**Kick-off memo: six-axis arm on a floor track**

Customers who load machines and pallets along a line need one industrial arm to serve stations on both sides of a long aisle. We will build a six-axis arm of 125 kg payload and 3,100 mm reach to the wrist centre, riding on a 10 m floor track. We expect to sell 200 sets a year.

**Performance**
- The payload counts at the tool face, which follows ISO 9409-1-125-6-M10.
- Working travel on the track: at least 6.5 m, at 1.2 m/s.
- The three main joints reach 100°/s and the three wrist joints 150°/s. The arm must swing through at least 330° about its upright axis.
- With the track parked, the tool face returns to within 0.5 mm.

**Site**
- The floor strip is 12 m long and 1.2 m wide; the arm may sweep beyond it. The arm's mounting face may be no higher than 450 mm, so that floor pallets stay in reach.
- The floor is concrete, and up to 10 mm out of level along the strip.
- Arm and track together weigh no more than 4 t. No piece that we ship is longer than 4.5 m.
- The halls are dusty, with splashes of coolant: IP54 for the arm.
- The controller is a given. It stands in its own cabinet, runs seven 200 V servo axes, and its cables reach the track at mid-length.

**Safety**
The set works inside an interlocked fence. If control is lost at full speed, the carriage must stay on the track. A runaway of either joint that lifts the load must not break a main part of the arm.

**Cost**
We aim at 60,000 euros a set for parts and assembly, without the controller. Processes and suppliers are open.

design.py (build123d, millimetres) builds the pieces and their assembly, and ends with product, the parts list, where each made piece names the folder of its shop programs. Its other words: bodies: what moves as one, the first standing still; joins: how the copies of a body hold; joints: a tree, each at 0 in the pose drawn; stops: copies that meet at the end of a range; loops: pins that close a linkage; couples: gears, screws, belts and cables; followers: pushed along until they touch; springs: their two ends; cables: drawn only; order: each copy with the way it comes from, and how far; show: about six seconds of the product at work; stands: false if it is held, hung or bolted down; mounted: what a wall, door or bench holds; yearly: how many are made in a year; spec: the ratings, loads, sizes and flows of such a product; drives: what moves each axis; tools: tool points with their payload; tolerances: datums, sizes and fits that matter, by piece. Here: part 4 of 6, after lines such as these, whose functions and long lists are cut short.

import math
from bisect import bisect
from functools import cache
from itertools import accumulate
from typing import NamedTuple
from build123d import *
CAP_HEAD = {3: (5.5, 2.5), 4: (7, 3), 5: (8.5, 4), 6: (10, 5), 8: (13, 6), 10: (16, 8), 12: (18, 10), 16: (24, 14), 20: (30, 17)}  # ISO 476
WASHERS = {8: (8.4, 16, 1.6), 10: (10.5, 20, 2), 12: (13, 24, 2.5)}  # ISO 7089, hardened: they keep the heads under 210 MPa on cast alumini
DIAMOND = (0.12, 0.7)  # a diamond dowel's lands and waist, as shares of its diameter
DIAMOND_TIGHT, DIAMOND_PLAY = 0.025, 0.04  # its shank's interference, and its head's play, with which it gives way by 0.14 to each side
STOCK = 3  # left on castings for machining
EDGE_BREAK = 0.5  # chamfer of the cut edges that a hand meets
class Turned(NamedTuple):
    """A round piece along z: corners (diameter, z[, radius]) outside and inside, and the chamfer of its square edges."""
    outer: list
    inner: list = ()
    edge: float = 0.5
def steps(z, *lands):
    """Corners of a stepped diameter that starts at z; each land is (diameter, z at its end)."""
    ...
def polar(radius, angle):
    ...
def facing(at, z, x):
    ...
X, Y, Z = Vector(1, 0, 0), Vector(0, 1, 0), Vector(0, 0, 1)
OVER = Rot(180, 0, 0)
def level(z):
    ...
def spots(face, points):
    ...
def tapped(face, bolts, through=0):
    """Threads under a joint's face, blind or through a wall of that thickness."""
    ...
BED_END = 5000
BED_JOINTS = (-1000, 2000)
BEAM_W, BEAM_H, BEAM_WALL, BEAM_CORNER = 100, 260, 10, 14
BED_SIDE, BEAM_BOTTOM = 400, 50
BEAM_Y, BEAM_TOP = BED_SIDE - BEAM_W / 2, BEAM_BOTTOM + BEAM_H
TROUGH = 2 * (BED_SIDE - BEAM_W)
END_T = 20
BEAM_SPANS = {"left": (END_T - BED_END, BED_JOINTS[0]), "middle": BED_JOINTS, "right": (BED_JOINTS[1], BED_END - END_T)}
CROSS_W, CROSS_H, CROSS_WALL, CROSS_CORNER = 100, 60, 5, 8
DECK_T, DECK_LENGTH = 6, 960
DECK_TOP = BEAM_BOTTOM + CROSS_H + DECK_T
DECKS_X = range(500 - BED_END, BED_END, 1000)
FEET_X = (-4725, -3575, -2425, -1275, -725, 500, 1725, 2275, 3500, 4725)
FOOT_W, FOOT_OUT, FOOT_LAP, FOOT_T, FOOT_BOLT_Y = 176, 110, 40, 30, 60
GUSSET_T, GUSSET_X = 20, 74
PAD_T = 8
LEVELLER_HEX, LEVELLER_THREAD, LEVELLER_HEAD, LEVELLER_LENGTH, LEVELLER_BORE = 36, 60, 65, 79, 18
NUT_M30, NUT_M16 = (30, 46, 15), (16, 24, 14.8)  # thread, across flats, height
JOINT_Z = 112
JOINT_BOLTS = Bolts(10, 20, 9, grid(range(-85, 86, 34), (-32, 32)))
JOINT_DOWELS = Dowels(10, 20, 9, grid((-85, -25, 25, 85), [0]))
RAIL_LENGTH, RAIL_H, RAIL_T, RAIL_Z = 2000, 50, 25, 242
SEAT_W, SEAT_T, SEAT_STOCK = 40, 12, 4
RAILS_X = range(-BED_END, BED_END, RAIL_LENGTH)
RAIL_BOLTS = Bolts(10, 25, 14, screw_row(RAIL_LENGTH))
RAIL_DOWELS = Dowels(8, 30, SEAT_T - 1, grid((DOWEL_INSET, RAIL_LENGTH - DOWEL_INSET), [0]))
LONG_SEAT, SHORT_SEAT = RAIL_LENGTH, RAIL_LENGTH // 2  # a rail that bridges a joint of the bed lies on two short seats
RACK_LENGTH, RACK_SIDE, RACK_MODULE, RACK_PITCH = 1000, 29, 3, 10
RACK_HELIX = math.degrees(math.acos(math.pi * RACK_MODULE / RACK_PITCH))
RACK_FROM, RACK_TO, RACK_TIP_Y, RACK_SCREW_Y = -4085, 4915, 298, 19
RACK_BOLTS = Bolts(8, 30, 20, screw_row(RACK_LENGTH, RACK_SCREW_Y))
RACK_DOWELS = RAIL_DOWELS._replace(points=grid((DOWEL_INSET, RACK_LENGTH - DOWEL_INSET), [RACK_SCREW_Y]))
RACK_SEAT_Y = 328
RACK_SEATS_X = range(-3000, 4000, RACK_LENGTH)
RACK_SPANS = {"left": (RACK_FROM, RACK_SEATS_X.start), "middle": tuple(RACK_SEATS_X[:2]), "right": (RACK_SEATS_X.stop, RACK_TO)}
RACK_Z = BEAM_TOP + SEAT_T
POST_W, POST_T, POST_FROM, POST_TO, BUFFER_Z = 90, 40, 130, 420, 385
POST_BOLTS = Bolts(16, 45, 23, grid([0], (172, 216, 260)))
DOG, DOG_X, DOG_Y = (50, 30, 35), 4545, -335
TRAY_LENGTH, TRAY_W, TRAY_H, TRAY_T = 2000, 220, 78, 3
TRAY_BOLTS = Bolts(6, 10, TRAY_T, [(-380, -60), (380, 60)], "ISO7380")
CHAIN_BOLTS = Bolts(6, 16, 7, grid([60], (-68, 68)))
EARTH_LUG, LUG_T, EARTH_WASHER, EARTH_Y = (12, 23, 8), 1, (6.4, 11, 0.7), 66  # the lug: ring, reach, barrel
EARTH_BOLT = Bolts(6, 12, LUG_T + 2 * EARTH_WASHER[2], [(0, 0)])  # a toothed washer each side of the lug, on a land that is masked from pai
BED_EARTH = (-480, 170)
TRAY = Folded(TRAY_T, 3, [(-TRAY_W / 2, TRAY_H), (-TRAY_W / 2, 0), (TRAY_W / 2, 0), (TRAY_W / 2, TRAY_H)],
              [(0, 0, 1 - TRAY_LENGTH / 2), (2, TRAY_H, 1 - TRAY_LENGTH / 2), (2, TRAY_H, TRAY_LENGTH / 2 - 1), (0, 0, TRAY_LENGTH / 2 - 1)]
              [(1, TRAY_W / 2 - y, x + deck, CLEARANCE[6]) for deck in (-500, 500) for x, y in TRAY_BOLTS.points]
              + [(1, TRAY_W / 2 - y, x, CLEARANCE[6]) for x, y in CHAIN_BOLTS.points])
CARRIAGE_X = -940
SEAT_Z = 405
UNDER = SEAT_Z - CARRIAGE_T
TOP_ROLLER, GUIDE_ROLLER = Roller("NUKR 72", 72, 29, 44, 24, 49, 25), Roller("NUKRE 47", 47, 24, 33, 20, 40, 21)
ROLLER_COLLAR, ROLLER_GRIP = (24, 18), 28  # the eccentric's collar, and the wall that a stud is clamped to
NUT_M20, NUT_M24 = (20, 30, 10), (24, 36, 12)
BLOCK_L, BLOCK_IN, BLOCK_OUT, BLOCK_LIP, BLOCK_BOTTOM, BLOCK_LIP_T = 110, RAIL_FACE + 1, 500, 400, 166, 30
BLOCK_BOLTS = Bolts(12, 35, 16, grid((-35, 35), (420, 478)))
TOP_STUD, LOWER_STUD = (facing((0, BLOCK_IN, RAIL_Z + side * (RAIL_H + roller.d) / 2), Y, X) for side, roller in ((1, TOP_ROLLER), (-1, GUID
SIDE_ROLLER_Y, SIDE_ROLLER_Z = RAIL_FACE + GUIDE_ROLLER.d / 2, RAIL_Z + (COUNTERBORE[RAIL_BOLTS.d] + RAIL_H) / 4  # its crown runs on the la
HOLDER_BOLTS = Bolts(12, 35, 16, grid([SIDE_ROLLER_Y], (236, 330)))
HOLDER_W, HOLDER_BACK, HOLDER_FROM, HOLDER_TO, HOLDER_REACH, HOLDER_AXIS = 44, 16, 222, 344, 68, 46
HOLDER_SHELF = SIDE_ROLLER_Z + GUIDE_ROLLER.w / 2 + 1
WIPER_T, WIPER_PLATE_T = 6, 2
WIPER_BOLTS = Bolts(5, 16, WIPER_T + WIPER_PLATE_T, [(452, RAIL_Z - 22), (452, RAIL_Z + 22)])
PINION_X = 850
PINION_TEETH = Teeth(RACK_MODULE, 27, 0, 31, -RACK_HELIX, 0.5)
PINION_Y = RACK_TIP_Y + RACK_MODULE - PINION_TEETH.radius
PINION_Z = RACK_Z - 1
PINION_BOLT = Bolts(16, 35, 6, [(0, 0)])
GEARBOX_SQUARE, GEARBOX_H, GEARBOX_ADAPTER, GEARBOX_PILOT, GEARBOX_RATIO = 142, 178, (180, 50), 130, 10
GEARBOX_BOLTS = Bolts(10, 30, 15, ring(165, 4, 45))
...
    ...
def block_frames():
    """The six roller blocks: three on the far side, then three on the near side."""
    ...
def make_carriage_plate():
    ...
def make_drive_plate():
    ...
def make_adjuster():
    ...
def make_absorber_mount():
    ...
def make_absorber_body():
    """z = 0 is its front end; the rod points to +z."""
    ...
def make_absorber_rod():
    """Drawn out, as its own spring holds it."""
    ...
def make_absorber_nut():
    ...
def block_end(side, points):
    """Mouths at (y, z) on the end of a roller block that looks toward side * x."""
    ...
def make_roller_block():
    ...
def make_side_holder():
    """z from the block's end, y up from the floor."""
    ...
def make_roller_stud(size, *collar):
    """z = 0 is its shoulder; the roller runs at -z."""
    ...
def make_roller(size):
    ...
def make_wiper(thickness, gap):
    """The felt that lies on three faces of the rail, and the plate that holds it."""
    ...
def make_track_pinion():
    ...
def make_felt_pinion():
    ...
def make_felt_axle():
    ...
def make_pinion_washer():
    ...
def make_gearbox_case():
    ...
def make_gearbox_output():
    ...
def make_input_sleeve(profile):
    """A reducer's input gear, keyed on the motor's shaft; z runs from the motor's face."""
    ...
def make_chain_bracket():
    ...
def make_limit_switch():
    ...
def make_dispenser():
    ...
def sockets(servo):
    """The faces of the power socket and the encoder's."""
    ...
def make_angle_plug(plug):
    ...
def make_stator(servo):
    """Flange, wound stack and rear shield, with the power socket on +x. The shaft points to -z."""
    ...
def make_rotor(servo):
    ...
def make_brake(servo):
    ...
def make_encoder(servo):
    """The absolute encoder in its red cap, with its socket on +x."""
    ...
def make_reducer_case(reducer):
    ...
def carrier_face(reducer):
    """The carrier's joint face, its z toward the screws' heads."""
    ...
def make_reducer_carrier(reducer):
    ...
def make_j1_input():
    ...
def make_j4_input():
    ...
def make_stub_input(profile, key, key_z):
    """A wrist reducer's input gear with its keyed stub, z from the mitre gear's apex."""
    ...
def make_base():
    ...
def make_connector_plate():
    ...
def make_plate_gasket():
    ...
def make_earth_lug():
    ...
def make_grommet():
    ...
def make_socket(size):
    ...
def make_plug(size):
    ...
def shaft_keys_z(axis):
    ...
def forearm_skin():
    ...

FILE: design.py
def make_forearm():
    with BuildPart() as forearm:
        add(forearm_skin())
        revolve(half_section(FOREARM_ROOM), Axis.Z, mode=Mode.SUBTRACT)
        for face, d in FOREARM_SHOULDERS:
            with BuildSketch(face):
                Circle(FOREARM_FLANGE)
                Circle(d / 2, mode=Mode.SUBTRACT)
            extrude(amount=SPIGOT_LENGTH + 1, mode=Mode.SUBTRACT)
        drill(*FOREARM_HOLES)
    return forearm.part


def make_bell():
    with BuildPart() as bell:
        revolve(half_section(BELL_CAST), Axis.Z)
        bore(*BELL_BORES, BELL_SEAL_SEAT)
        drill(*BELL_HOLES)
    return bell.part


# ======================================================================== wrist
@cache
def wrist_body_casting():
    with BuildPart() as body:
        revolve(half_section(WRIST_NECK, facing((0, 0, 0), X, Z)), Axis.X)
        revolve(half_section(WRIST_HEAD, facing((0, 0, 0), Y, Z)), Axis.Y)
        revolve(half_section(WRIST_NECK_ROOM, facing((0, 0, 0), X, Z)), Axis.X, mode=Mode.SUBTRACT)
        revolve(half_section(WRIST_HEAD_ROOM, facing((0, 0, 0), Y, Z)), Axis.Y, mode=Mode.SUBTRACT)
    return body.part


def make_wrist_body():
    with BuildPart() as body:
        add(wrist_body_casting())
        bore(*WRIST_BODY_BORES)
        drill(*WRIST_BODY_HOLES, WRIST_BODY_PORTS)
    return body.part


@cache
def wrist_housing_casting():
    with BuildPart() as housing:
        revolve(half_section(WRIST_SNOUT, facing((0, 0, 0), X, Z)), Axis.X)
        extrude(to_right(RING_IN) * belt_line(WRIST_RING), RING_IN - J5_FACE_Y + STOCK)
        extrude(to_left(CHEEK_IN) * outline(WRIST_CHEEK), CHEEK_OUT + STOCK - CHEEK_IN)
        extrude(to_left(10) * belt_line(WRIST_BRIDGE), CHEEK_IN - 10)
        with Locations(to_left(BRIDGE_BOSS[1], SECOND_SHAFT_X)):
            Cylinder(BRIDGE_BOSS[0] / 2, CHEEK_IN - BRIDGE_BOSS[1], align=FLOOR)
        revolve(half_section(WRIST_SNOUT_ROOM, facing((0, 0, 0), X, Z)), Axis.X, mode=Mode.SUBTRACT)
        for seat, depth in ((HOUSING_BORES[0], RING_IN - J5_FACE_Y), (HOUSING_BORES[1], CHEEK_OUT - CHEEK_IN), (HOUSING_BORES[3], CHEEK_OUT)):
            with Locations(seat.mouth * level(STOCK)):
                Cylinder(seat.cored / 2, depth + STOCK, align=ROOF, mode=Mode.SUBTRACT)
    return housing.part


def make_wrist_housing():
    with BuildPart() as housing:
        add(wrist_housing_casting())
        split(bisect_by=Plane(to_right(J5_FACE_Y)), keep=Keep.BOTTOM)
        split(bisect_by=Plane(to_left(CHEEK_OUT)), keep=Keep.BOTTOM)
        bore(*HOUSING_BORES)
        chamfer([edge for end in (0, -1) for edge in housing.faces().sort_by(Axis.Y)[end].outer_wire().edges()], EDGE_BREAK)
        break_rims(SNOUT_RIM)
        drill(*HOUSING_HOLES, HOUSING_PORTS)
    return housing.part


@cache
def side_cover_casting():
    with BuildPart() as cover:
        add(slab(level(-STOCK) * outline(WRIST_CHEEK), SIDE_COVER_H + STOCK, 6, 4))
        add(slab(level(-STOCK) * belt_line(SIDE_COVER_ROOM), SIDE_COVER_ROOM_H + STOCK, 5), mode=Mode.SUBTRACT)
    return cover.part


def make_side_cover():
    with BuildPart() as cover:
        add(side_cover_casting())
        split(bisect_by=Plane.XY)
        drill(*SIDE_COVER_HOLES)
    return cover.part


def make_dome_cover():
    with BuildPart() as cover:
        revolve(half_section(DOME_CAST), Axis.Z)
        bore(*DOME_BORES)
        drill(*DOME_HOLES)
    return cover.part


def make_cartridge():
    with BuildPart() as cartridge:
        revolve(half_section(CARTRIDGE), Axis.Z)
        drill(*CARTRIDGE_HOLES)
    return cartridge.part


def make_cross_shaft():
    with BuildPart() as shaft:
        revolve(half_section(CROSS_SHAFT, Rot(0, 0, 180)), Axis.Z)
        for z in CROSS_KEYS_Z:
            extrude(key_seat(CROSS_KEY, z), CROSS_KEY.h, mode=Mode.SUBTRACT)
        drill(tapped(CROSS_END, SIDE_BOLT))
    return shaft.part


def make_idler_pin():
    with BuildPart() as pin:
        revolve(half_section(IDLER_PIN), Axis.Z)
        drill(tapped(IDLER_END, IDLER_BOLT))
    return pin.part


def make_mitre_gear(teeth, hub, inside, key):
    with BuildPart() as gear:
        revolve(mitre_section(teeth, hub, inside), Axis.Z)
        add(mitre_gaps(teeth), mode=Mode.SUBTRACT)
        extrude(hub_keyway(key, inside[-2][1]), inside[-1][1] - inside[-2][1], mode=Mode.SUBTRACT)
    return gear.part


def make_tool_flange():
    with BuildPart() as flange:
        revolve(half_section(TOOL_FLANGE), Axis.Z)
        drill(*TOOL_FLANGE_HOLES)
    return flange.part


# ======================================================================== standard parts
def make_screw(bolts):
    d, (across, key) = bolts.d, CAP_HEAD[bolts.d]
    button = bolts.standard == "ISO7380"
    head = [(1.75 * d, 0), (1.75 * d, 0.15 * d), (1.4 * d, 0.45 * d, 3), (0.9 * d, 0.55 * d)] if button else [(across, 0), (across, d)]
    with BuildPart() as screw:
        revolve(half_section(Turned([(d, -bolts.length), (d, 0), *head], edge=0.4)), Axis.Z)
        with BuildSketch(level(head[-1][1])):
            RegularPolygon((key - button) / 2, 6, major_radius=False)
        extrude(amount=-0.55 * head[-1][1], mode=Mode.SUBTRACT)
    return screw.part


def make_set_screw(bolts):
    with BuildPart() as screw:
        revolve(half_section(Turned(steps(-bolts.length, (bolts.d, 0)))), Axis.Z)
        with BuildSketch():
            RegularPolygon(bolts.d / 4, 6, major_radius=False)
        extrude(amount=-0.4 * bolts.d, mode=Mode.SUBTRACT)
    return screw.part


def make_nut(d, across, height):
    with BuildPart() as nut:
        with BuildSketch():
            RegularPolygon(across / 2, 6, major_radius=False)
            Circle(d / 2, mode=Mode.SUBTRACT)
        extrude(amount=height)
    return nut.part


def make_dowel(dowels):
    with BuildPart() as dowel:
        revolve(half_section(Turned(steps(0, (dowels.d, dowels.length)), edge=0.8)), Axis.Z)
    return dowel.part


def make_diamond_dowel(dowels):
    """The end that stands out is relieved to two lands: it locates along y, and gives way along x."""
    land, waist = (share * dowels.d / 2 for share in DIAMOND)
    relief = outline([(land, -dowels.d / 2), (dowels.d, -dowels.d / 2), (dowels.d, dowels.d / 2), (land, dowels.d / 2), (waist, 0)])
    with BuildPart() as dowel:
        revolve(half_section(Turned(steps(0, (dowels.d + DIAMOND_TIGHT, dowels.sunk - 0.5), (dowels.d - DIAMOND_PLAY, dowels.length)), edge=0.8)), Axis.Z)
        extrude([level(dowels.sunk) * Rot(0, 0, angle) * relief for angle in (0, 180)], dowels.length, mode=Mode.SUBTRACT)
    return dowel.part


def make_key(key):
    with BuildPart() as feather:
        extrude(key_seat(key, 0), key.h)
    return feather.part


def make_ring(inside, outside, width, edge=0.3):
    """Washers, bushes, lip seals and sealing caps."""
    with BuildPart() as piece:
        revolve(half_section(Turned(steps(0, (outside, width)), steps(0, (inside, width)), edge)), Axis.Z)
    return piece.part


def race(number, play=0):
    """The inner ring's shoulders and its groove."""
    d, outside, width = BEARINGS[number]
    shoulder, groove = (d + share * (outside - d) + 2 * play for share in (0.32, 0.18))
    return [(shoulder, width / 4 + play), (groove, 3 * width / 4 - play), (shoulder, width - 20 * play)]


def make_inner_ring(number):
    d, _, width = BEARINGS[number]
    with BuildPart() as inner:
        revolve(half_section(Turned(steps(0, *race(number)), steps(0, (d, width)), 0.3)), Axis.Z)
    return inner.part


def make_outer_ring(number):
    """With the balls and their cage, which stand back from its faces."""
    d, outside, width = BEARINGS[number]
    shoulder = outside - 0.3 * (outside - d)
    with BuildPart() as outer:
        revolve(half_section(Turned(steps(0, (outside, width)), steps(0, (shoulder, 0.6), *race(number, 0.03), (shoulder, width)), 0.3)), Axis.Z)
    return outer.part


def make_o_ring(seat):
    """As it lies in its groove, squeezed by a bore of that diameter."""
    with BuildPart() as o_ring:
        Torus(seat / 2 - SEAL_GROOVE[1] + SEAL_CORD / 2, SEAL_CORD / 2)
    return o_ring.part


def make_grease_fitting(nipple):
    with BuildPart() as fitting:
        with BuildSketch():
            RegularPolygon(5.5 if nipple else 6.5, 6, major_radius=False)
        extrude(amount=4)
        Cylinder(5, PORT_THREAD, align=ROOF)
        if nipple:
            revolve(half_section(Turned([(7, 4), (4.6, 7), (6.5, 9), (4, 11)])), Axis.Z)
    return fitting.part


# ======================================================================== where everything stands
CARRIAGE = Pos(CARRIAGE_X, 0, 0)
ROBOT = CARRIAGE * level(SEAT_Z) * Rot(0, 0, 180)
ARM = ROBOT * Pos(J2_OUT, 0, J2_UP) * Rot(0, J2_POSE, 0) * facing((0, 0, 0), Y, Z)
ELBOW = ROBOT * Pos(J2_OUT + polar(UPPER_ARM, J2_POSE)[1], 0, J2_UP + polar(UPPER_ARM, J2_POSE)[0])
WRIST = ELBOW * Pos(FOREARM, 0, ELBOW_UP)
BALANCER = ROBOT * facing(TRUNNION_AT, CRANK_AT - TRUNNION_AT, Y)
ROD = BALANCER * level(ROD_OUT)
EYE = ROD * facing((-EYE_W / 2, 0, 0), X, Z)
DRIVE = CARRIAGE * Pos(PINION_X, PINION_Y, SEAT_Z)
GEARBOX, FELT = DRIVE * level(DRIVE_T), DRIVE * Pos(FELT_X, 0)
PLATE = ROBOT * PANEL * level(PANEL_T)
SHAFT_LINE = ELBOW * on_forearm(0)
REDUCERS = {"J1": J1_REDUCER, "J2": J2_REDUCER, "J3": J3_REDUCER, "J4": J4_REDUCER, "J5": J5_REDUCER, "J6": J6_REDUCER}
CASES = {"J1": ROBOT * level(BASE_H), "J2": ROBOT * J2_SEAT, "J3": ELBOW * J3_SEAT, "J4": SHAFT_LINE * level(J4_FACE_X),
         "J5": WRIST * to_right(J5_FACE_Y), "J6": WRIST * along_wrist(J6_FACE_X)}
CARRIERS = {**CASES, "J2": ARM * level(J2_FACE_Y), "J3": ARM * Pos(UPPER_ARM, 0, J3_FACE_Y)}
CASE_ON = {"J1": "carriage", "J2": "turret", "J3": "elbow", "J4": "elbow", "J5": "wrist housing", "J6": "wrist housing"}
CARRIER_ON = {"J1": "turret", "J2": "upper arm", "J3": "upper arm", "J4": "wrist body", "J5": "wrist body", "J6": "flange"}


def turn(angle):
    return Rot(0, 0, angle)


MOTORS = {"track": GEARBOX * level(GEARBOX_H) * turn(-90), "J1": ROBOT * J1_MOTOR_SEAT * turn(180), "J2": ROBOT * J2_MOTOR_SEAT * turn(-90), "J3": ELBOW * J3_MOTOR_SEAT,
          "J4": ELBOW * WRIST_MOTOR_SEATS["J4"] * turn(180), "J5": ELBOW * WRIST_MOTOR_SEATS["J5"] * turn(180), "J6": ELBOW * WRIST_MOTOR_SEATS["J6"] * turn(90)}
MOTOR_ON = {"track": "carriage", "J1": "turret", "J2": "turret", "J3": "elbow", "J4": "elbow", "J5": "elbow", "J6": "elbow"}
SERVOS = {"Track": (TRACK_SERVO, ["track"]), "Main": (MAIN_SERVO, ["J1", "J2", "J3"]), "Wrist": (WRIST_SERVO, ["J4", "J5", "J6"])}
SERVO_OF = {axis: servo for servo, axes in SERVOS.values() for axis in axes}
PLUG_NAMES = {MAIN_PLUG: "Main motor plug", MOTOR_PLUG: "Motor plug", ENCODER_PLUG: "Encoder plug"}


def meshed(frame, teeth, mate, mate_teeth):
    """The frame, turned until its gear's teeth stand in the gaps of the mate's."""
    def bearing(of, other, z):
        to = (of.inverse() * other * level(z)).position
        return math.degrees(math.atan2(to.Y, to.X))

    return frame * turn(bearing(frame, mate, mate_teeth.z1) + (180 + bearing(mate, frame, teeth.z1) * mate_teeth.count) % 360 / teeth.count)


# Each turning body's frame: z is its axis, and its key and first tooth stand on +x.
ROLLED = (CARRIAGE_X + PINION_X - RACK_FROM + (RACK_SIDE / 2 + 1) * math.tan(math.radians(RACK_HELIX))) % RACK_PITCH
SPIN = {"track pinion": GEARBOX * turn(90 + math.degrees(ROLLED / PINION_TEETH.radius)), "centre gear": ROBOT * level(CENTRE_GEAR_Z),
        "J4 shaft": SHAFT_LINE, "J5 shaft": SHAFT_LINE, "J6 shaft": SHAFT_LINE, **{f"{axis} rotor": MOTORS[axis] * OVER for axis in MOTORS}}

SPIN["felt pinion"] = meshed(FELT * level(FELT_FROM), FELT_TEETH, SPIN["track pinion"], PINION_TEETH)
SPIN["J1 rotor"] = meshed(MOTORS["J1"], J1_PINION_TEETH, SPIN["centre gear"], CENTRE_TEETH) * OVER
SPIN.update({f"{axis} rotor": meshed(SPIN[f"{axis} rotor"], WRIST_PINION_TEETH[axis], SHAFT_LINE, WHEEL_TEETH[axis]) for axis in WRIST_MOTORS})
SHAFT_MITRES = WRIST * along_wrist(0) * OVER
SPIN["J5 input"] = meshed(WRIST * to_right(0), LARGE_MITRE, SHAFT_MITRES, LARGE_MITRE)
SPIN["first cross shaft"] = meshed(WRIST * to_left(0), SMALL_MITRE, SHAFT_MITRES, SMALL_MITRE)
SPIN["idler"] = meshed(WRIST * to_left(0, *IDLER_AT), IDLER_TEETH, SPIN["first cross shaft"], SIDE_TEETH)
SPIN["second cross shaft"] = meshed(WRIST * to_left(0, SECOND_SHAFT_X), SIDE_TEETH, SPIN["idler"], IDLER_TEETH)
SPIN["J6 input"] = meshed(WRIST * along_wrist(SECOND_SHAFT_X), SMALL_MITRE, SPIN["second cross shaft"], SMALL_MITRE)

CHAIN_LINKS = range(1, 2 * CHAIN_RUN + CHAIN_KNUCKLES)


def knuckle(link, rolled=0):
    """The bend at a link's first pivot when the loop has rolled on by so many links."""
    return KNUCKLE * (0 < link - CHAIN_RUN - rolled <= CHAIN_KNUCKLES)


CHAIN = list(accumulate(range(1, len(CHAIN_LINKS) + 2), lambda before, link: before * Pos(CHAIN_PITCH, 0) * Rot(0, -knuckle(link), 0),
                        initial=Pos(CHAIN_FIXED_X + CHAIN_END - CHAIN_PITCH, 0, CHAIN_Z + CHAIN_H / 2)))
PLUG_TURNS = {"track": (-40, -90), "J1": (-45, -90), "J2": (-90, -90), "J3": (45, 90), "J4": (-60, -90), "J5": (-45, -90), "J6": (-10, -90)}
PLUGS = {axis: [MOTORS[axis] * socket * turn(angle) for socket, angle in zip(sockets(servo), PLUG_TURNS[axis])] for axis, servo in SERVO_OF.items()}
EARTHS = [Pos(*BED_EARTH, DECK_TOP), ROBOT * BASE_EARTH]
BOARD = ROBOT * PANEL * Pos(BOARD_X, 0) * OVER * level(STANDOFF[1])

COPIES = {}  # piece: [(body, place)], in the order of the copies' numbers
SCREWS = {}  # piece: its Bolts
DOWELS, DIAMOND_DOWELS = {}, {}  # piece: its Dowels


def stand(piece, body, *frames):
    COPIES.setdefault(piece, []).extend((body, frame) for frame in frames)


def screw(piece, body, bolts, *faces, mouths=()):
    """Screws, with their washers, on each of a joint's faces or at the mouths given."""
    SCREWS[piece] = bolts
    places = [*mouths, *(at for face in faces for at in spots(face, bolts.points))]
    stand(piece, body, *(at * level(bolts.head) for at in places))
    if bolts.washer:
        stand(piece.replace("screw", "washer"), body, *(at * level(bolts.grip) for at in places))


def dowel(piece, body, dowels, *faces):
    DOWELS[piece] = dowels
    stand(piece, body, *(at * level(-dowels.sunk) for face in faces for at in spots(face, dowels.points)))


def diamond_dowel(piece, body, dowels, face, pivot=(0, 0)):
    """The last dowel of a set only clocks a piece about its pivot, a spigot or a round dowel, so that their distance needn't agree."""
    DIAMOND_DOWELS[piece] = dowels
    at = Vector(dowels.points[-1])
    stand(piece, body, face * facing(at - Z * dowels.sunk, Z, at - Vector(pivot)))


def dowel_pair(joint, body, dowels, face):
    dowel(f"{joint} dowel", body, dowels._replace(points=dowels.points[:1]), face)
    diamond_dowel(f"{joint} diamond dowel", body, dowels, face, dowels.points[0])


def bearing(number, inner_body, outer_body, frame):
    stand(f"Bearing {number} inner", inner_body, frame)
    stand(f"Bearing {number} outer", outer_body, frame)


def ports(body, frame, mouths):
    stand("Grease nipple", body, *(frame * at for at in mouths[::2]))
    stand("Grease plug", body, *(frame * at for at in mouths[1::2]))


def crush_stops(axis, body, seats):
    stand(f"{axis} crush cup", body, *seats)
    screw("Crush screw", body, CRUSH_BOLT, *seats)
    stand("Crush cap", body, *(at * level(CRUSH_LENGTHS[axis] - CRUSH_CAP_T) for at in seats))


def beside_bed(x, y, z, side, way=1):
    """A frame on the bed's side: z outward, x along the bed."""
    return facing((x, side * y, z), Y * side, X * way)


SIDES = {"Near": -1, "Far": 1}
ROLLER_NUTS = {"Concentric": "Top roller nut", "Eccentric": "Roller nut"}


def lay_out_bed():
    for section, (start, _) in BEAM_SPANS.items():
        stand(f"Rack seat {section}", "bed", *(Pos(x, RACK_SEAT_Y, BEAM_TOP) for x in (RACK_SEATS_X if section == "middle" else RACK_SPANS[section][:1])))
        for name, side in SIDES.items():
            stand(f"{name} beam {section}", "bed", Pos(start, side * BEAM_Y, BEAM_BOTTOM + BEAM_H / 2))
    stand("Cross member", "bed", *(Pos(x, -TROUGH / 2, BEAM_BOTTOM + CROSS_H / 2) * turn(90) for x in FEET_X))
    decks = [Pos(x, 0, DECK_TOP) for x in DECKS_X]
    stand("Deck plate", "bed", *(at * level(-DECK_T) for at in decks))
    stand("Tray", "bed", *(Pos(x + TRAY_LENGTH / 2, 0, DECK_TOP) * turn(-90) for x in range(-BED_END, BED_END, TRAY_LENGTH)))
    screw("Tray screw", "bed", TRAY_BOLTS, *decks)
    for side in SIDES.values():
        feet = [Pos(x, side * BED_SIDE) * turn(90 - 90 * side) for x in FEET_X]
        stand("Foot plate", "bed", *(at * level(BEAM_BOTTOM - FOOT_T) for at in feet))
        stand("Gusset", "bed", *(at * facing((x - GUSSET_T / 2, 0, BEAM_BOTTOM), X, Y) for at in feet for x in (-GUSSET_X, GUSSET_X)))
        for piece, z in (("Floor pad", 0), ("Levelling bolt", PAD_T), ("Lock nut", BEAM_BOTTOM), ("Anchor", 0), ("Anchor nut", PAD_T + LEVELLER_LENGTH)):
            stand(piece, "bed", *(at * Pos(0, FOOT_BOLT_Y, z) for at in feet))
        stand("Long rail seat", "bed", *(beside_bed(x, BED_SIDE, RAIL_Z, side) for x in RAILS_X if x + SHORT_SEAT not in BED_JOINTS))
        stand("Short rail seat", "bed", *(beside_bed(BED_JOINTS[1] - along * SHORT_SEAT, BED_SIDE, RAIL_Z, side, along) for along in (1, -1)))
        rails = [beside_bed(x, BED_SIDE + SEAT_T, RAIL_Z, side) for x in RAILS_X]
        stand("Rail", "bed", *rails)
        screw("Rail screw", "bed", RAIL_BOLTS, *rails)
        dowel("Rail dowel", "bed", RAIL_DOWELS, *rails)
        joints = [beside_bed(x, BED_SIDE, JOINT_Z, side) for x in BED_JOINTS]
        stand("Joint plate", "bed", *joints)
        screw("Joint screw", "bed", JOINT_BOLTS, *joints)
        dowel("Joint dowel", "bed", JOINT_DOWELS, *joints)
    for end in (-1, 1):
        face = facing((end * BED_END, 0, 0), X * end, Y * end)
        posts = [face * Pos(y, 0) for y in (-BEAM_Y, BEAM_Y)]
        stand("End plate", "bed", face * level(-END_T))
        stand("Stop post", "bed", *posts)
        screw("Post screw", "bed", POST_BOLTS, *posts)
        stand("Buffer", "bed", *(at * Pos(0, BUFFER_Z) * OVER for at in posts))
        stand("Switch dog", "bed", Pos(end * DOG_X, DOG_Y, BEAM_TOP))
    stand("Striker", "bed", *STRIKERS)
    racks = [Pos(x, RACK_TIP_Y, RACK_Z) for x in range(RACK_FROM, RACK_TO, RACK_LENGTH)]
    stand("Rack", "bed", *racks)
    screw("Rack screw", "bed", RACK_BOLTS, *racks)
    dowel("Rack dowel", "bed", RACK_DOWELS, *racks)
    stand("Chain fixed end", "bed", CHAIN[0])
    stand("Chain moving end", "carriage", CHAIN[-1])
    for body, end, floor in zip(("bed", "carriage"), (CHAIN[0], CHAIN[-1]), CHAIN_FLOORS.values()):
        stand("Strain relief", body, end * floor * Pos(RELIEF_X, 0, CHAIN_H / 2))
    for k in CHAIN_LINKS:
        stand("Chain link", f"chain link {k}", CHAIN[k])
    screw("Chain screw", "bed", CHAIN_BOLTS, Pos(CHAIN_FIXED_X, 0, CHAIN_Z))
    screw("Chain screw", "carriage", CHAIN_BOLTS, Pos(CHAIN_FIXED_X, 0, SEAT_Z + BRACKET_H))


def lay_out_carriage():
    stand("Carriage plate", "carriage", CARRIAGE * level(UNDER))
    for k, frame in enumerate(block_frames()):
        block = CARRIAGE * frame
        end = (1 if k % 3 == 0 else -1) * (1 if k < 3 else -1)  # the end that carries the side roller
        holder = block * facing((end * BLOCK_L / 2, SIDE_ROLLER_Y, 0), X * end, Y * end)
        stand("Roller block", "carriage", block)
        screw("Block screw", "carriage", BLOCK_BOLTS, block * level(UNDER))
        stand("Side holder", "carriage", holder)
        screw("Holder screw", "carriage", HOLDER_BOLTS, mouths=[block * at for at in block_end(end, HOLDER_BOLTS.points)])
        for kind, at in (("Concentric", block * TOP_STUD), ("Eccentric", block * LOWER_STUD), ("Eccentric", holder * facing((0, HOLDER_SHELF, HOLDER_AXIS), Y, X))):
            stand(f"{kind} stud", "carriage", at)
            stand(f"{kind} roller", f"{kind.lower()} roller {len(COPIES[f'{kind} stud'])}", at)
            stand(ROLLER_NUTS[kind], "carriage", at * level(ROLLER_GRIP))
        felt = block * facing((-end * (BLOCK_L + WIPER_T) / 2, 0, RAIL_Z), X, Y)
        stand("Wiper felt", "carriage", felt * level(-WIPER_T / 2))
        stand("Wiper plate", "carriage", felt * level(-end * (WIPER_T + WIPER_PLATE_T) / 2 - WIPER_PLATE_T / 2))
        screw("Wiper screw", "carriage", WIPER_BOLTS, mouths=[block * at for at in block_end(-end, WIPER_BOLTS.points)])
    adjusters = [CARRIAGE * level(SEAT_Z) * at for at in ADJUSTERS]
    stand("Drive plate", "carriage", DRIVE)
    stand("Guide key", "carriage", DRIVE * GUIDE_KEY_AT)
    stand("Drive washer", "carriage", *spots(DRIVE * level(DRIVE_T), DRIVE_BOLTS.points))
    screw("Drive screw", "carriage", DRIVE_BOLTS, DRIVE)
    stand("Adjuster", "carriage", *adjusters)
    screw("Adjuster screw", "carriage", ADJUSTER_BOLTS, *adjusters)
    screw("Jack screw", "carriage", JACK_BOLT, *(at * facing((0, DRIVE_W / 2 - ADJUSTER_Y, JACK_Z), Y, X) for at in adjusters))
    pinion = SPIN["track pinion"] * level(PINION_Z - GEARBOX_Z)
    stand("Gearbox case", "carriage", GEARBOX)
    stand("Gearbox output", "track pinion", SPIN["track pinion"])
    stand("Gearbox input", "track rotor", SPIN["track rotor"])
    screw("Gearbox screw", "carriage", GEARBOX_BOLTS, GEARBOX)
    stand("Track pinion", "track pinion", pinion)
    stand("Pinion washer", "track pinion", pinion * OVER)
    screw("Pinion screw", "track pinion", PINION_BOLT, pinion * OVER)
    stand("Chain bracket", "carriage", CARRIAGE * level(SEAT_Z))
    screw("Bracket screw", "carriage", BRACKET_BOLTS, CARRIAGE * level(SEAT_Z))
    switches = [CARRIAGE * Pos(x, DOG_Y, UNDER) * OVER for x in SWITCHES_X]
    stand("Overtravel switch", "carriage", *switches)
    screw("Switch screw", "carriage", SWITCH_BOLTS, *switches)
    for k, mount in enumerate((CARRIAGE * at for at in MOUNTS), 1):
        stand("Absorber mount", "carriage", mount)
        stand("Mount key", "carriage", mount * MOUNT_KEY_AT)
        screw("Mount screw, thread lock", "carriage", MOUNT_BOLTS, mount * MOUNT_TOP)
        stand("Absorber body", "carriage", mount * level(-ABSORBER_SUNK))
        stand("Absorber rod", f"absorber rod {k}", mount * level(-ABSORBER_SUNK))
        stand("Absorber nut", "carriage", mount * level(-MOUNT_L) * OVER)
    stand("Grommet", "carriage", CARRIAGE * Pos(*GROMMET_AT, UNDER))
    stand("Grease dispenser", "carriage", DRIVE * Pos(DISPENSER_X, 0, DRIVE_T))
    screw("Gallery plug", "carriage", GALLERY_PLUG, DRIVE * GALLERY)
    stand("Felt axle", "carriage", FELT)
    stand("Felt pinion", "felt pinion", SPIN["felt pinion"])


def lay_out_drives():
    for size, (servo, axes) in SERVOS.items():
        for axis in axes:
            for part in ("stator", "brake", "encoder"):
                stand(f"{size} motor {part}", MOTOR_ON[axis], MOTORS[axis])
            stand(f"{size} motor rotor", f"{axis} rotor", SPIN[f"{axis} rotor"] * OVER)
            stand(f"{size} motor seal", MOTOR_ON[axis], MOTORS[axis] * level(-SEAL_DEPTH))
            screw(f"{size} motor screw", MOTOR_ON[axis], servo.bolts, MOTORS[axis])
            for plug, at in zip((servo.plug, ENCODER_PLUG), PLUGS[axis]):
                stand(PLUG_NAMES[plug], MOTOR_ON[axis], at)
    for axis, reducer in REDUCERS.items():
        stand(f"{axis} reducer case", CASE_ON[axis], CASES[axis])
        stand(f"{axis} reducer seal", CASE_ON[axis], CASES[axis] * level(-SEAL_DEPTH))
        stand(f"{axis} reducer carrier", CARRIER_ON[axis], CARRIERS[axis])
        screw(f"{axis} case screw", CASE_ON[axis], reducer.case_bolts, CASES[axis])
        screw(f"{axis} carrier screw", CARRIER_ON[axis], reducer.carrier_bolts, CARRIERS[axis] * carrier_face(reducer))
    stand("J1 reducer input", "centre gear", CASES["J1"])
    stand("J2 reducer input", "J2 rotor", SPIN["J2 rotor"])
    stand("J3 reducer input", "J3 rotor", SPIN["J3 rotor"])
    stand("J4 reducer input", "J4 shaft", CASES["J4"])
    stand("J5 reducer input", "J5 input", SPIN["J5 input"])
    stand("J6 reducer input", "J6 input", SPIN["J6 input"])


def lay_out_body():
    stand("Base", "carriage", ROBOT)
    screw("Base screw", "carriage", BASE_BOLTS, ROBOT)
    dowel_pair("Base", "carriage", BASE_DOWELS, ROBOT)
    stand("Blanking plug", "carriage", *(ROBOT * at for holes in BASE_CLAMPS for at in holes.mouths))
    stand("Vent plug", "carriage", ROBOT * BASE_VENT)
    for body, at in zip(("bed", "carriage"), EARTHS):
        stand("Earth lug", body, at * level(EARTH_WASHER[2]))
        stand("Toothed washer", body, at, at * level(EARTH_WASHER[2] + LUG_T))
        screw("Earth screw", body, EARTH_BOLT, at)
    stand("Plate gasket", "carriage", ROBOT * PANEL * level(-GASKET_T))
    stand("Connector plate", "carriage", ROBOT * PANEL)
    screw("Plate screw", "carriage", PANEL_BOLTS, ROBOT * PANEL)
    for (name, size), screws in zip(CONNECTORS.items(), ("Power socket screw", "Socket screw")):
        stand(f"{name} socket", "carriage", PLATE * Pos(size.x, 0))
        stand(f"{name} plug", "carriage", PLATE * Pos(size.x, 0, size.body[2]))
        screw(screws, "carriage", size.bolts, PLATE * Pos(size.x, 0))
    stand("Battery box", "carriage", PLATE * Pos(BATTERY_X, 0))
    screw("Socket screw", "carriage", BATTERY_BOLTS, PLATE * Pos(BATTERY_X, 0))
    stand("Board spacer", "carriage", *spots(BOARD * level(-STANDOFF[1]), BOARD_BOLTS.points))
    stand("Encoder board", "carriage", BOARD)
    screw("Board screw", "carriage", BOARD_BOLTS, BOARD)
    stand("Turret", "turret", ROBOT)
    for piece, body, at in (("Base clip", "carriage", ROBOT * BASE_CLIP), ("Harness clip", "upper arm", ARM * ARM_CLIP), ("Harness clip", "elbow", ELBOW * ELBOW_CLIP),
                            ("Sleeve clip", "turret", ROBOT * TURRET_CLIP), ("Sleeve clip", "upper arm", ARM * J3_CLIP), *(("Sleeve clip", "elbow", ELBOW * at) for at in BRACKET_CLIPS)):
        stand(piece, body, at)
        screw("Clip screw", body, CLIP_BOLT, at)
    stand("Centre gear", "centre gear", SPIN["centre gear"])
    stand("Pipe seal", "centre gear", SPIN["centre gear"] * level(CENTRE_GEAR.inner[-2][1]))
    stand("Pipe seal", "carriage", ROBOT * level(SUMP_Z - PIPE_SEAL[2]))
    stand("Drain plug", "carriage", ROBOT * BASE_DRAIN)
    screw("Centre gear screw", "centre gear", CENTRE_BOLTS, SPIN["centre gear"] * level(3))
    stand("J1 pinion", "J1 rotor", SPIN["J1 rotor"])
    stand("J1 washer", "J1 rotor", SPIN["J1 rotor"] * level(J1_PINION.inner[1][1]))
    screw("J1 draw bolt", "J1 rotor", J1_DRAW_BOLT, SPIN["J1 rotor"] * level(MAIN_SERVO.shaft_length))
    for axis in ("J2", "J3"):
        screw("Main draw bolt", f"{axis} rotor", MAIN_DRAW_BOLT, SPIN[f"{axis} rotor"] * level(MAIN_SERVO.shaft_length))
    stand("Cable pipe", "turret", ROBOT * level(PIPE_SEAT))
    stand("Pipe grommet", "turret", ROBOT * level(PIPE_SEAT))
    screw("Pipe screw", "turret", PIPE_BOLTS, ROBOT * level(PIPE_SEAT))
    stand("Harness guide", "turret", ROBOT * level(TURRET_WING) * turn(90))
    screw("Guide screw", "turret", GUIDE_BOLTS, ROBOT * level(TURRET_WING))
    stand("Trunnion pin", "turret", *(ROBOT * face * turn(90) for face in TRUNNION_FACES))
    stand("Pin nipple", "turret", *(ROBOT * face * level(PIN_HEAD[1]) for face in TRUNNION_FACES))
    screw("Pin screw", "turret", PIN_BOLTS, *(ROBOT * face for face in TRUNNION_FACES))
    ports("turret", ROBOT, TURRET_PORTS)
    crush_stops("J2", "turret", [ROBOT * seat for seat in J2_STOP_SEATS])
    stand("Upper arm", "upper arm", ARM)
    stand("Stop pin", "upper arm", ARM * STOP_PIN_FACE, ARM * J3_STOP_FACE)
    stand("Crank pin", "upper arm", ARM * CRANK_FACE * turn(-90))
    stand("Pin nipple", "upper arm", ARM * CRANK_FACE * level(PIN_HEAD[1]))
    screw("Pin screw", "upper arm", PIN_BOLTS, ARM * CRANK_FACE)
    stand("Cable cover", "upper arm", ARM * turn(90))
    screw("Cable cover screw", "upper arm", ARM_COVER_BOLTS, ARM * level(ARM_COVER_Y))
    stand("Sleeve strap", "upper arm", ARM * level(ARM_COVER_Y))
    screw("Strap screw", "upper arm", STRAP_BOLTS, ARM * level(ARM_COVER_Y))
    ports("upper arm", ARM, ARM_PORTS)
    stand("Grease plug", "turret", ROBOT * SHOULDER_PORT)
    mouth, back = BALANCER * level(BALANCER_MOUTH), BALANCER * level(BALANCER_BACK) * OVER
    stand("Balancer case", "balancer", BALANCER)
    stand("Trunnion bush", "balancer", *(BALANCER * seat.mouth * OVER * level(1) for seat in BUSH_SEATS))
    stand("Balancer cover", "balancer", mouth)
    screw("Balancer screw", "balancer", BALANCER_BOLTS, mouth)
    stand("Rod guide", "balancer", mouth)
    stand("Long bush", "balancer", mouth * level(GUIDE_END), mouth * level(GUIDE_NOSE) * OVER)
    stand("Balancer cap", "balancer", back)
    screw("Cap screw", "balancer", BALANCER_CAP_BOLTS, back)
    for size, (start, _) in SPRING_SEATS.items():
        stand(f"{size} spring", "balancer", BALANCER * level(start))
    stand("Piston rod", "balancer rod", ROD)
    stand("Piston", "balancer rod", ROD * level(-PISTON_BEHIND))
    stand("Piston nut", "balancer rod", ROD * level(PISTON.inner[1][1] - PISTON_BEHIND) * OVER)
    stand("Rod eye", "balancer rod", EYE)
    stand("Long bush", "balancer rod", EYE * level((EYE_W - LONG_BUSH) / 2))

def lay_out_forearm():
    cover = SHAFT_LINE * level(GEARBOX_FACE_X)
    for piece, at in (("Elbow housing", ELBOW), ("Cover stay", ELBOW), ("Cover back", ELBOW), ("Cover hood", ELBOW * turn(90)), ("Gear cover", cover),
                      ("Forearm", SHAFT_LINE * level(FOREARM_FROM)), ("Forearm bell", SHAFT_LINE * level(BELL_FROM))):
        stand(piece, "elbow", at)
    screw("Stay screw", "elbow", STAY_BOLTS, mouths=[ELBOW * at for at in seen_from_behind(-J3_PAD / 2, STAY_BOLTS.points)])
    screw("Hood screw", "elbow", HOOD_BOLTS, ELBOW * level(COVER_TOP), mouths=[ELBOW * at for at in seen_from_behind(COVER_BACK_X, BACK_BOLTS.points)])
    stand("Sleeve bracket", "elbow", ELBOW * turn(90))
    screw("Sleeve bracket screw", "elbow", SLEEVE_BOLTS, ELBOW * ELBOW_LEFT)
    screw("Gear cover screw", "elbow", GEAR_COVER_BOLTS, cover)
    dowel_pair("Gear cover", "elbow", GEAR_COVER_DOWELS, cover)
    screw("Forearm screw", "elbow", FOREARM_BOLTS, SHAFT_LINE * level(FOREARM_FROM))
    screw("Bell screw", "elbow", BELL_BOLTS, SHAFT_LINE * level(BELL_FROM))
    ports("elbow", cover, GEAR_COVER_PORTS)
    stand("Grease plug", "elbow", *(ELBOW * at for at in ELBOW_PORTS))
    stand("Drain plug", "elbow", ELBOW * J3_DRAIN)
    crush_stops("J3", "elbow", [ELBOW * seat for seat in J3_STOP_SEATS])
    for axis in WRIST_MOTORS:
        rotor, shaft = SPIN[f"{axis} rotor"], SHAFT_LINE * level(SHAFTS[axis][2])
        stand(f"{axis} pinion", f"{axis} rotor", rotor)
        stand("Wrist washer", f"{axis} rotor", rotor * level(WRIST_PINIONS[axis].inner[1][1]))
        screw("Wrist draw bolt", f"{axis} rotor", WRIST_DRAW_BOLT, rotor * level(WRIST_SERVO.shaft_length))
        stand(f"{axis} wheel", f"{axis} shaft", SHAFT_LINE)
        stand(f"{axis} drive shaft", f"{axis} shaft", shaft)
        stand(f"{axis} key", f"{axis} shaft", *(shaft * level(z) for z in shaft_keys_z(axis)))
    stand("Shaft washer", "J6 shaft", SHAFT_LINE * level(J6_SHOULDER - J6_WEB) * OVER)
    screw("Shaft screw", "J6 shaft", SHAFT_BOLT, SHAFT_LINE * level(J6_SHOULDER) * OVER)
    stand("Wheel cap", "J6 shaft", SHAFT_LINE * level(REAR_BEARING_X))
    for axis in TUBE_ROUND.values():
        stand(f"{axis} wheel seal", f"{axis} shaft", SHAFT_LINE * level(WHEELS[axis].inner[3][1]) * OVER)
        stand(f"{axis} tube seal", f"{axis} shaft", SHAFT_LINE * level(SHAFTS[axis][3] - SEALS[f"{axis} tube seal"][2]))
    for axis, places in STEADY_BUSHES_X.items():
        stand(f"{axis} steady bush", f"{axis} shaft", *(SHAFT_LINE * level(x) for x in places))
    stand("Gear cover seal", "elbow", cover * level(BEARINGS["6914"][2] + 2))
    stand("Bell seal", "elbow", SHAFT_LINE * level(BELL_FROM + BELL_SEAL_SEAT.depth - SEALS["Bell seal"][2]))
    bearing("6906", "J6 shaft", "elbow", SHAFT_LINE * level(REAR_BEARING_X))
    bearing("6906", "J6 shaft", "J5 shaft", SHAFT_LINE * level(WHEEL_TEETH["J5"].z0))
    bearing("6910", "J5 shaft", "J4 shaft", SHAFT_LINE * level(WHEEL_TEETH["J4"].z0))
    bearing("6914", "J4 shaft", "elbow", cover)


def lay_out_wrist():
    stand("Wrist body", "wrist body", WRIST)
    stand("Sealing cap", "wrist body", WRIST * along_wrist(WRIST_NOSE) * OVER)
    stand("Hollow mitre gear", "J5 shaft", SHAFT_MITRES)
    stand("Large mitre gear", "J5 input", SPIN["J5 input"])
    stand("Long mitre gear", "J6 shaft", SHAFT_MITRES)
    stand("Neck seal", "wrist body", WRIST * along_wrist(NECK_SEAL_X))
    for z in (44, 56):
        bearing("6910", "J5 shaft", "wrist body", SHAFT_MITRES * level(z))
    bearing("6805", "J6 shaft", "J5 shaft", SHAFT_MITRES * level(30))
    for shaft, body, x in (("first cross shaft", "wrist body", 0), ("second cross shaft", "wrist housing", SECOND_SHAFT_X)):
        stand("Cartridge", body, WRIST * to_left(0, x))
        screw("Cartridge screw", body, CARTRIDGE_BOLTS, WRIST * to_left(CARTRIDGE_Y, x))
        for piece in ("Cross shaft", "Small mitre gear", "Side gear"):
            stand(piece, shaft, SPIN[shaft])
        stand("Cartridge seal", body, WRIST * to_left(CARTRIDGE.inner[3][1], x))
        stand("Cross key", shaft, *(SPIN[shaft] * level(z) for z in CROSS_KEYS_Z))
        stand("Side shim", shaft, SPIN[shaft] * level(SIDE_GEAR.inner[0][1] - SIDE_SHIM[2]))
        stand("Side washer", shaft, SPIN[shaft] * level(SIDE_GEAR.inner[-1][1]))
        screw("Side gear screw", shaft, SIDE_BOLT, SPIN[shaft] * CROSS_END)
        for z in (CARTRIDGE.inner[0][1], CROSS_SHAFT.outer[-2][1]):
            bearing("6002", shaft, body, SPIN[shaft] * level(z))
    stand("Small mitre gear", "J6 input", SPIN["J6 input"])
    stand("Wrist housing", "wrist housing", WRIST)
    stand("Cheek seal", "wrist housing", WRIST * to_left(CHEEK_IN + 2))
    bearing("6914", "wrist body", "wrist housing", WRIST * to_left(CHEEK_OUT - 17))
    stand("Idler pin", "wrist housing", SPIN["idler"])
    stand("Idler gear", "idler", SPIN["idler"])
    bearing("6202", "wrist housing", "idler", SPIN["idler"] * level(IDLER.inner[1][1]))
    stand("Shaft washer", "wrist housing", SPIN["idler"] * level(IDLER.inner[-1][1]))
    screw("Idler screw", "wrist housing", IDLER_BOLT, SPIN["idler"] * IDLER_END)
    stand("Side cover", "wrist housing", WRIST * to_left(CHEEK_OUT))
    screw("Side cover screw", "wrist housing", SIDE_COVER_BOLTS, WRIST * to_left(CHEEK_OUT))
    ports("elbow", SHAFT_LINE * level(BELL_FROM), BELL_PORTS)
    ports("wrist housing", WRIST * to_left(CHEEK_OUT), SIDE_COVER_PORTS)
    dome, output = CASES["J5"] * level(J5_REDUCER.flange[1]), CASES["J6"] * carrier_face(J6_REDUCER)
    stand("Dome cover", "wrist housing", dome)
    stand("Grease nipple", "wrist housing", dome * DOME_PORT)
    stand("Grease plug", "wrist body", WRIST * BODY_PORT)
    ports("wrist housing", WRIST, SNOUT_PORTS)
    for piece in ("Tool flange", "Flange cap"):
        stand(piece, "flange", output)
    diamond_dowel("Flange dowel", "flange", FLANGE_DOWEL, output)


for lay_out in (lay_out_bed, lay_out_carriage, lay_out_drives, lay_out_body, lay_out_forearm, lay_out_wrist):
    lay_out()


def placed(piece, shape):
    return [at * shape for _, at in COPIES[piece]]


if __name__ == "__main__":
    assembly = Compound(children=[
        *placed("Rack seat left", make_rack_seat("left")),  # Rack seat left
        *placed("Near beam left", make_beam("left", -1)),  # Near beam left
        *placed("Far beam left", make_beam("left", 1)),  # Far beam left
        *placed("Rack seat middle", make_rack_seat("middle")),  # Rack seat middle
        *placed("Near beam middle", make_beam("middle", -1)),  # Near beam middle
        *placed("Far beam middle", make_beam("middle", 1)),  # Far beam middle
        *placed("Rack seat right", make_rack_seat("right")),  # Rack seat right
        *placed("Near beam right", make_beam("right", -1)),  # Near beam right
        *placed("Far beam right", make_beam("right", 1)),  # Far beam right
        *placed("Cross member", make_cross_member()),  # Cross member
        *placed("Deck plate", make_deck_plate()),  # Deck plate
        *placed("Tray", make_bent_sheet(TRAY)),  # Tray
        *placed("Tray screw", make_screw(SCREWS["Tray screw"])),  # Tray screw
        *placed("Foot plate", make_foot_plate()),  # Foot plate
        *placed("Gusset", make_gusset()),  # Gusset
        *placed("Floor pad", make_floor_pad()),  # Floor pad
        *placed("Levelling bolt", make_levelling_bolt()),  # Levelling bolt
        *placed("Lock nut", make_nut(*NUT_M30)),  # Lock nut
        *placed("Anchor", make_anchor()),  # Anchor
        *placed("Anchor nut", make_nut(*NUT_M16)),  # Anchor nut
        *placed("Long rail seat", make_rail_seat(LONG_SEAT)),  # Long rail seat
        *placed("Short rail seat", make_rail_seat(SHORT_SEAT)),  # Short rail seat
        *placed("Rail", make_rail()),  # Rail
        *placed("Rail screw", make_screw(SCREWS["Rail screw"])),  # Rail screw
        *placed("Rail dowel", make_dowel(DOWELS["Rail dowel"])),  # Rail dowel
        *placed("Joint plate", make_joint_plate()),  # Joint plate
        *placed("Joint screw", make_screw(SCREWS["Joint screw"])),  # Joint screw
        *placed("Joint dowel", make_dowel(DOWELS["Joint dowel"])),  # Joint dowel
        *placed("End plate", make_end_plate()),  # End plate
        *placed("Stop post", make_stop_post()),  # Stop post
        *placed("Post screw", make_screw(SCREWS["Post screw"])),  # Post screw
        *placed("Buffer", make_buffer()),  # Buffer
        *placed("Switch dog", make_dog()),  # Switch dog
        *placed("Striker", make_striker()),  # Striker
        *placed("Rack", make_rack()),  # Rack
        *placed("Rack screw", make_screw(SCREWS["Rack screw"])),  # Rack screw
        *placed("Rack dowel", make_dowel(DOWELS["Rack dowel"])),  # Rack dowel
        *placed("Chain fixed end", make_chain_link(holes=False)),  # Chain fixed end
        *placed("Chain moving end", make_chain_link(pins=False)),  # Chain moving end
        *placed("Strain relief", make_strain_relief()),  # Strain relief
        *placed("Chain link", make_chain_link()),  # Chain link
        *placed("Chain screw", make_screw(SCREWS["Chain screw"])),  # Chain screw
        *placed("Carriage plate", make_carriage_plate()),  # Carriage plate
        *placed("Roller block", make_roller_block()),  # Roller block
        *placed("Block screw", make_screw(SCREWS["Block screw"])),  # Block screw
        *placed("Side holder", make_side_holder()),  # Side holder
        *placed("Holder screw", make_screw(SCREWS["Holder screw"])),  # Holder screw
        *placed("Concentric stud", make_roller_stud(TOP_ROLLER)),  # Concentric stud
        *placed("Concentric roller", make_roller(TOP_ROLLER)),  # Concentric roller
        *placed("Top roller nut", make_nut(*NUT_M24)),  # Top roller nut
        *placed("Roller nut", make_nut(*NUT_M20)),  # Roller nut
        *placed("Eccentric stud", make_roller_stud(GUIDE_ROLLER, ROLLER_COLLAR)),  # Eccentric stud
        *placed("Eccentric roller", make_roller(GUIDE_ROLLER)),  # Eccentric roller
        *placed("Wiper felt", make_wiper(WIPER_T, 0)),  # Wiper felt
        *placed("Wiper plate", make_wiper(WIPER_PLATE_T, 1.5)),  # Wiper plate
        *placed("Wiper screw", make_screw(SCREWS["Wiper screw"])),  # Wiper screw
        *placed("Drive plate", make_drive_plate()),  # Drive plate
        *placed("Guide key", make_key(GUIDE_KEY)),  # Guide key
        *placed("Drive washer", make_ring(*DRIVE_WASHER)),  # Drive washer
        *placed("Drive screw", make_screw(SCREWS["Drive screw"])),  # Drive screw
        *placed("Adjuster", make_adjuster()),  # Adjuster
        *placed("Adjuster screw", make_screw(SCREWS["Adjuster screw"])),  # Adjuster screw
        *placed("Jack screw", make_screw(SCREWS["Jack screw"])),  # Jack screw
        *placed("Gearbox case", make_gearbox_case()),  # Gearbox case
        *placed("Gearbox output", make_gearbox_output()),  # Gearbox output
        *placed("Gearbox input", make_input_sleeve(GEARBOX_INPUT)),  # Gearbox input
        *placed("Gearbox screw", make_screw(SCREWS["Gearbox screw"])),  # Gearbox screw
        *placed("Track pinion", make_track_pinion()),  # Track pinion
        *placed("Pinion washer", make_pinion_washer()),  # Pinion washer
        *placed("Pinion screw", make_screw(SCREWS["Pinion screw"])),  # Pinion screw
        *placed("Chain bracket", make_chain_bracket()),  # Chain bracket
        *placed("Bracket screw", make_screw(SCREWS["Bracket screw"])),  # Bracket screw
        *placed("Overtravel switch", make_limit_switch()),  # Overtravel switch
        *placed("Switch screw", make_screw(SCREWS["Switch screw"])),  # Switch screw
        *placed("Absorber mount", make_absorber_mount()),  # Absorber mount
        *placed("Mount key", make_key(MOUNT_KEY)),  # Mount key
        *placed("Mount screw, thread lock", make_screw(SCREWS["Mount screw, thread lock"])),  # Mount screw, thread lock
        *placed("Absorber body", make_absorber_body()),  # Absorber body
        *placed("Absorber rod", make_absorber_rod()),  # Absorber rod
        *placed("Absorber nut", make_absorber_nut()),  # Absorber nut
        *placed("Grommet", make_grommet()),  # Grommet
        *placed("Grease dispenser", make_dispenser()),  # Grease dispenser
        *placed("Gallery plug", make_set_screw(GALLERY_PLUG)),  # Gallery plug
        *placed("Felt axle", make_felt_axle()),  # Felt axle
        *placed("Felt pinion", make_felt_pinion()),  # Felt pinion
        *placed("Track motor stator", make_stator(TRACK_SERVO)),  # Track motor stator
        *placed("Track motor brake", make_brake(TRACK_SERVO)),  # Track motor brake
        *placed("Track motor encoder", make_encoder(TRACK_SERVO)),  # Track motor encoder
        *placed("Track motor rotor", make_rotor(TRACK_SERVO)),  # Track motor rotor
        *placed("Track motor seal", make_o_ring(TRACK_SERVO.pilot)),  # Track motor seal
        *placed("Track motor screw", make_screw(SCREWS["Track motor screw"])),  # Track motor screw
        *placed("Motor plug", make_angle_plug(MOTOR_PLUG)),  # Motor plug
        *placed("Encoder plug", make_angle_plug(ENCODER_PLUG)),  # Encoder plug
        *placed("Main motor stator", make_stator(MAIN_SERVO)),  # Main motor stator
        *placed("Main motor brake", make_brake(MAIN_SERVO)),  # Main motor brake
        *placed("Main motor encoder", make_encoder(MAIN_SERVO)),  # Main motor encoder
        *placed("Main motor rotor", make_rotor(MAIN_SERVO)),  # Main motor rotor
        *placed("Main motor seal", make_o_ring(MAIN_SERVO.pilot)),  # Main motor seal
        *placed("Main motor screw", make_screw(SCREWS["Main motor screw"])),  # Main motor screw
        *placed("Main motor plug", make_angle_plug(MAIN_PLUG)),  # Main motor plug
        *placed("Wrist motor stator", make_stator(WRIST_SERVO)),  # Wrist motor stator
        *placed("Wrist motor brake", make_brake(WRIST_SERVO)),  # Wrist motor brake
        *placed("Wrist motor encoder", make_encoder(WRIST_SERVO)),  # Wrist motor encoder
        *placed("Wrist motor rotor", make_rotor(WRIST_SERVO)),  # Wrist motor rotor
        *placed("Wrist motor seal", make_o_ring(WRIST_SERVO.pilot)),  # Wrist motor seal
        *placed("Wrist motor screw", make_screw(SCREWS["Wrist motor screw"])),  # Wrist motor screw
        *placed("J1 reducer case", make_reducer_case(J1_REDUCER)),  # J1 reducer case
        *placed("J1 reducer seal", make_o_ring(J1_REDUCER.spigot[0])),  # J1 reducer seal
        *placed("J1 reducer carrier", make_reducer_carrier(J1_REDUCER)),  # J1 reducer carrier
        *placed("J1 case screw", make_screw(SCREWS["J1 case screw"])),  # J1 case screw
        *placed("J1 carrier screw", make_screw(SCREWS["J1 carrier screw"])),  # J1 carrier screw
        *placed("J2 reducer case", make_reducer_case(J2_REDUCER)),  # J2 reducer case
        *placed("J2 reducer seal", make_o_ring(J2_REDUCER.spigot[0])),  # J2 reducer seal
        *placed("J2 reducer carrier", make_reducer_carrier(J2_REDUCER)),  # J2 reducer carrier
        *placed("J2 case screw", make_screw(SCREWS["J2 case screw"])),  # J2 case screw
        *placed("J2 carrier screw", make_screw(SCREWS["J2 carrier screw"])),  # J2 carrier screw
        *placed("J3 reducer case", make_reducer_case(J3_REDUCER)),  # J3 reducer case
        *placed("J3 reducer seal", make_o_ring(J3_REDUCER.spigot[0])),  # J3 reducer seal
        *placed("J3 reducer carrier", make_reducer_carrier(J3_REDUCER)),  # J3 reducer carrier
        *placed("J3 case screw", make_screw(SCREWS["J3 case screw"])),  # J3 case screw
        *placed("J3 carrier screw", make_screw(SCREWS["J3 carrier screw"])),  # J3 carrier screw
        *placed("J4 reducer case", make_reducer_case(J4_REDUCER)),  # J4 reducer case
        *placed("J4 reducer seal", make_o_ring(J4_REDUCER.spigot[0])),  # J4 reducer seal
        *placed("J4 reducer carrier", make_reducer_carrier(J4_REDUCER)),  # J4 reducer carrier
        *placed("J4 case screw", make_screw(SCREWS["J4 case screw"])),  # J4 case screw
        *placed("J4 carrier screw", make_screw(SCREWS["J4 carrier screw"])),  # J4 carrier screw
        *placed("J5 reducer case", make_reducer_case(J5_REDUCER)),  # J5 reducer case
        *placed("J5 reducer seal", make_o_ring(J5_REDUCER.spigot[0])),  # J5 reducer seal
        *placed("J5 reducer carrier", make_reducer_carrier(J5_REDUCER)),  # J5 reducer carrier
        *placed("J5 case screw", make_screw(SCREWS["J5 case screw"])),  # J5 case screw
        *placed("J5 case washer", make_ring(*WASHERS[J5_REDUCER.case_bolts.d])),  # J5 case washer
        *placed("J5 carrier screw", make_screw(SCREWS["J5 carrier screw"])),  # J5 carrier screw
        *placed("J6 reducer case", make_reducer_case(J6_REDUCER)),  # J6 reducer case
        *placed("J6 reducer seal", make_o_ring(J6_REDUCER.spigot[0])),  # J6 reducer seal
        *placed("J6 reducer carrier", make_reducer_carrier(J6_REDUCER)),  # J6 reducer carrier
        *placed("J6 case screw", make_screw(SCREWS["J6 case screw"])),  # J6 case screw
        *placed("J6 carrier screw", make_screw(SCREWS["J6 carrier screw"])),  # J6 carrier screw
        *placed("J1 reducer input", make_j1_input()),  # J1 reducer input
        *placed("J2 reducer input", make_input_sleeve(J2_INPUT)),  # J2 reducer input
        *placed("J3 reducer input", make_input_sleeve(J3_INPUT)),  # J3 reducer input
        *placed("J4 reducer input", make_j4_input()),  # J4 reducer input
        *placed("J5 reducer input", make_stub_input(J5_INPUT, J5_STUB_KEY, 42)),  # J5 reducer input
        *placed("J6 reducer input", make_stub_input(J6_INPUT, CROSS_KEY, CROSS_KEYS_Z[0])),  # J6 reducer input
        *placed("Base", make_base()),  # Base
        *placed("Base screw", make_screw(SCREWS["Base screw"])),  # Base screw
        *placed("Base dowel", make_dowel(DOWELS["Base dowel"])),  # Base dowel
        *placed("Base diamond dowel", make_diamond_dowel(BASE_DOWELS)),  # Base diamond dowel
        *placed("Blanking plug", make_grease_fitting(False)),  # Blanking plug
        *placed("Vent plug", make_grease_fitting(False)),  # Vent plug
        *placed("Earth lug", make_earth_lug()),  # Earth lug
        *placed("Toothed washer", make_ring(*EARTH_WASHER)),  # Toothed washer
        *placed("Earth screw", make_screw(SCREWS["Earth screw"])),  # Earth screw
        *placed("Plate gasket", make_plate_gasket()),  # Plate gasket
        *placed("Connector plate", make_connector_plate()),  # Connector plate
        *placed("Plate screw", make_screw(SCREWS["Plate screw"])),  # Plate screw
        *placed("Power socket", make_socket(CONNECTORS["Power"])),  # Power socket
        *placed("Power plug", make_plug(CONNECTORS["Power"])),  # Power plug
        *placed("Power socket screw", make_screw(SCREWS["Power socket screw"])),  # Power socket screw
        *placed("Socket screw", make_screw(SCREWS["Socket screw"])),  # Socket screw
        *placed("Signal socket", make_socket(CONNECTORS["Signal"])),  # Signal socket
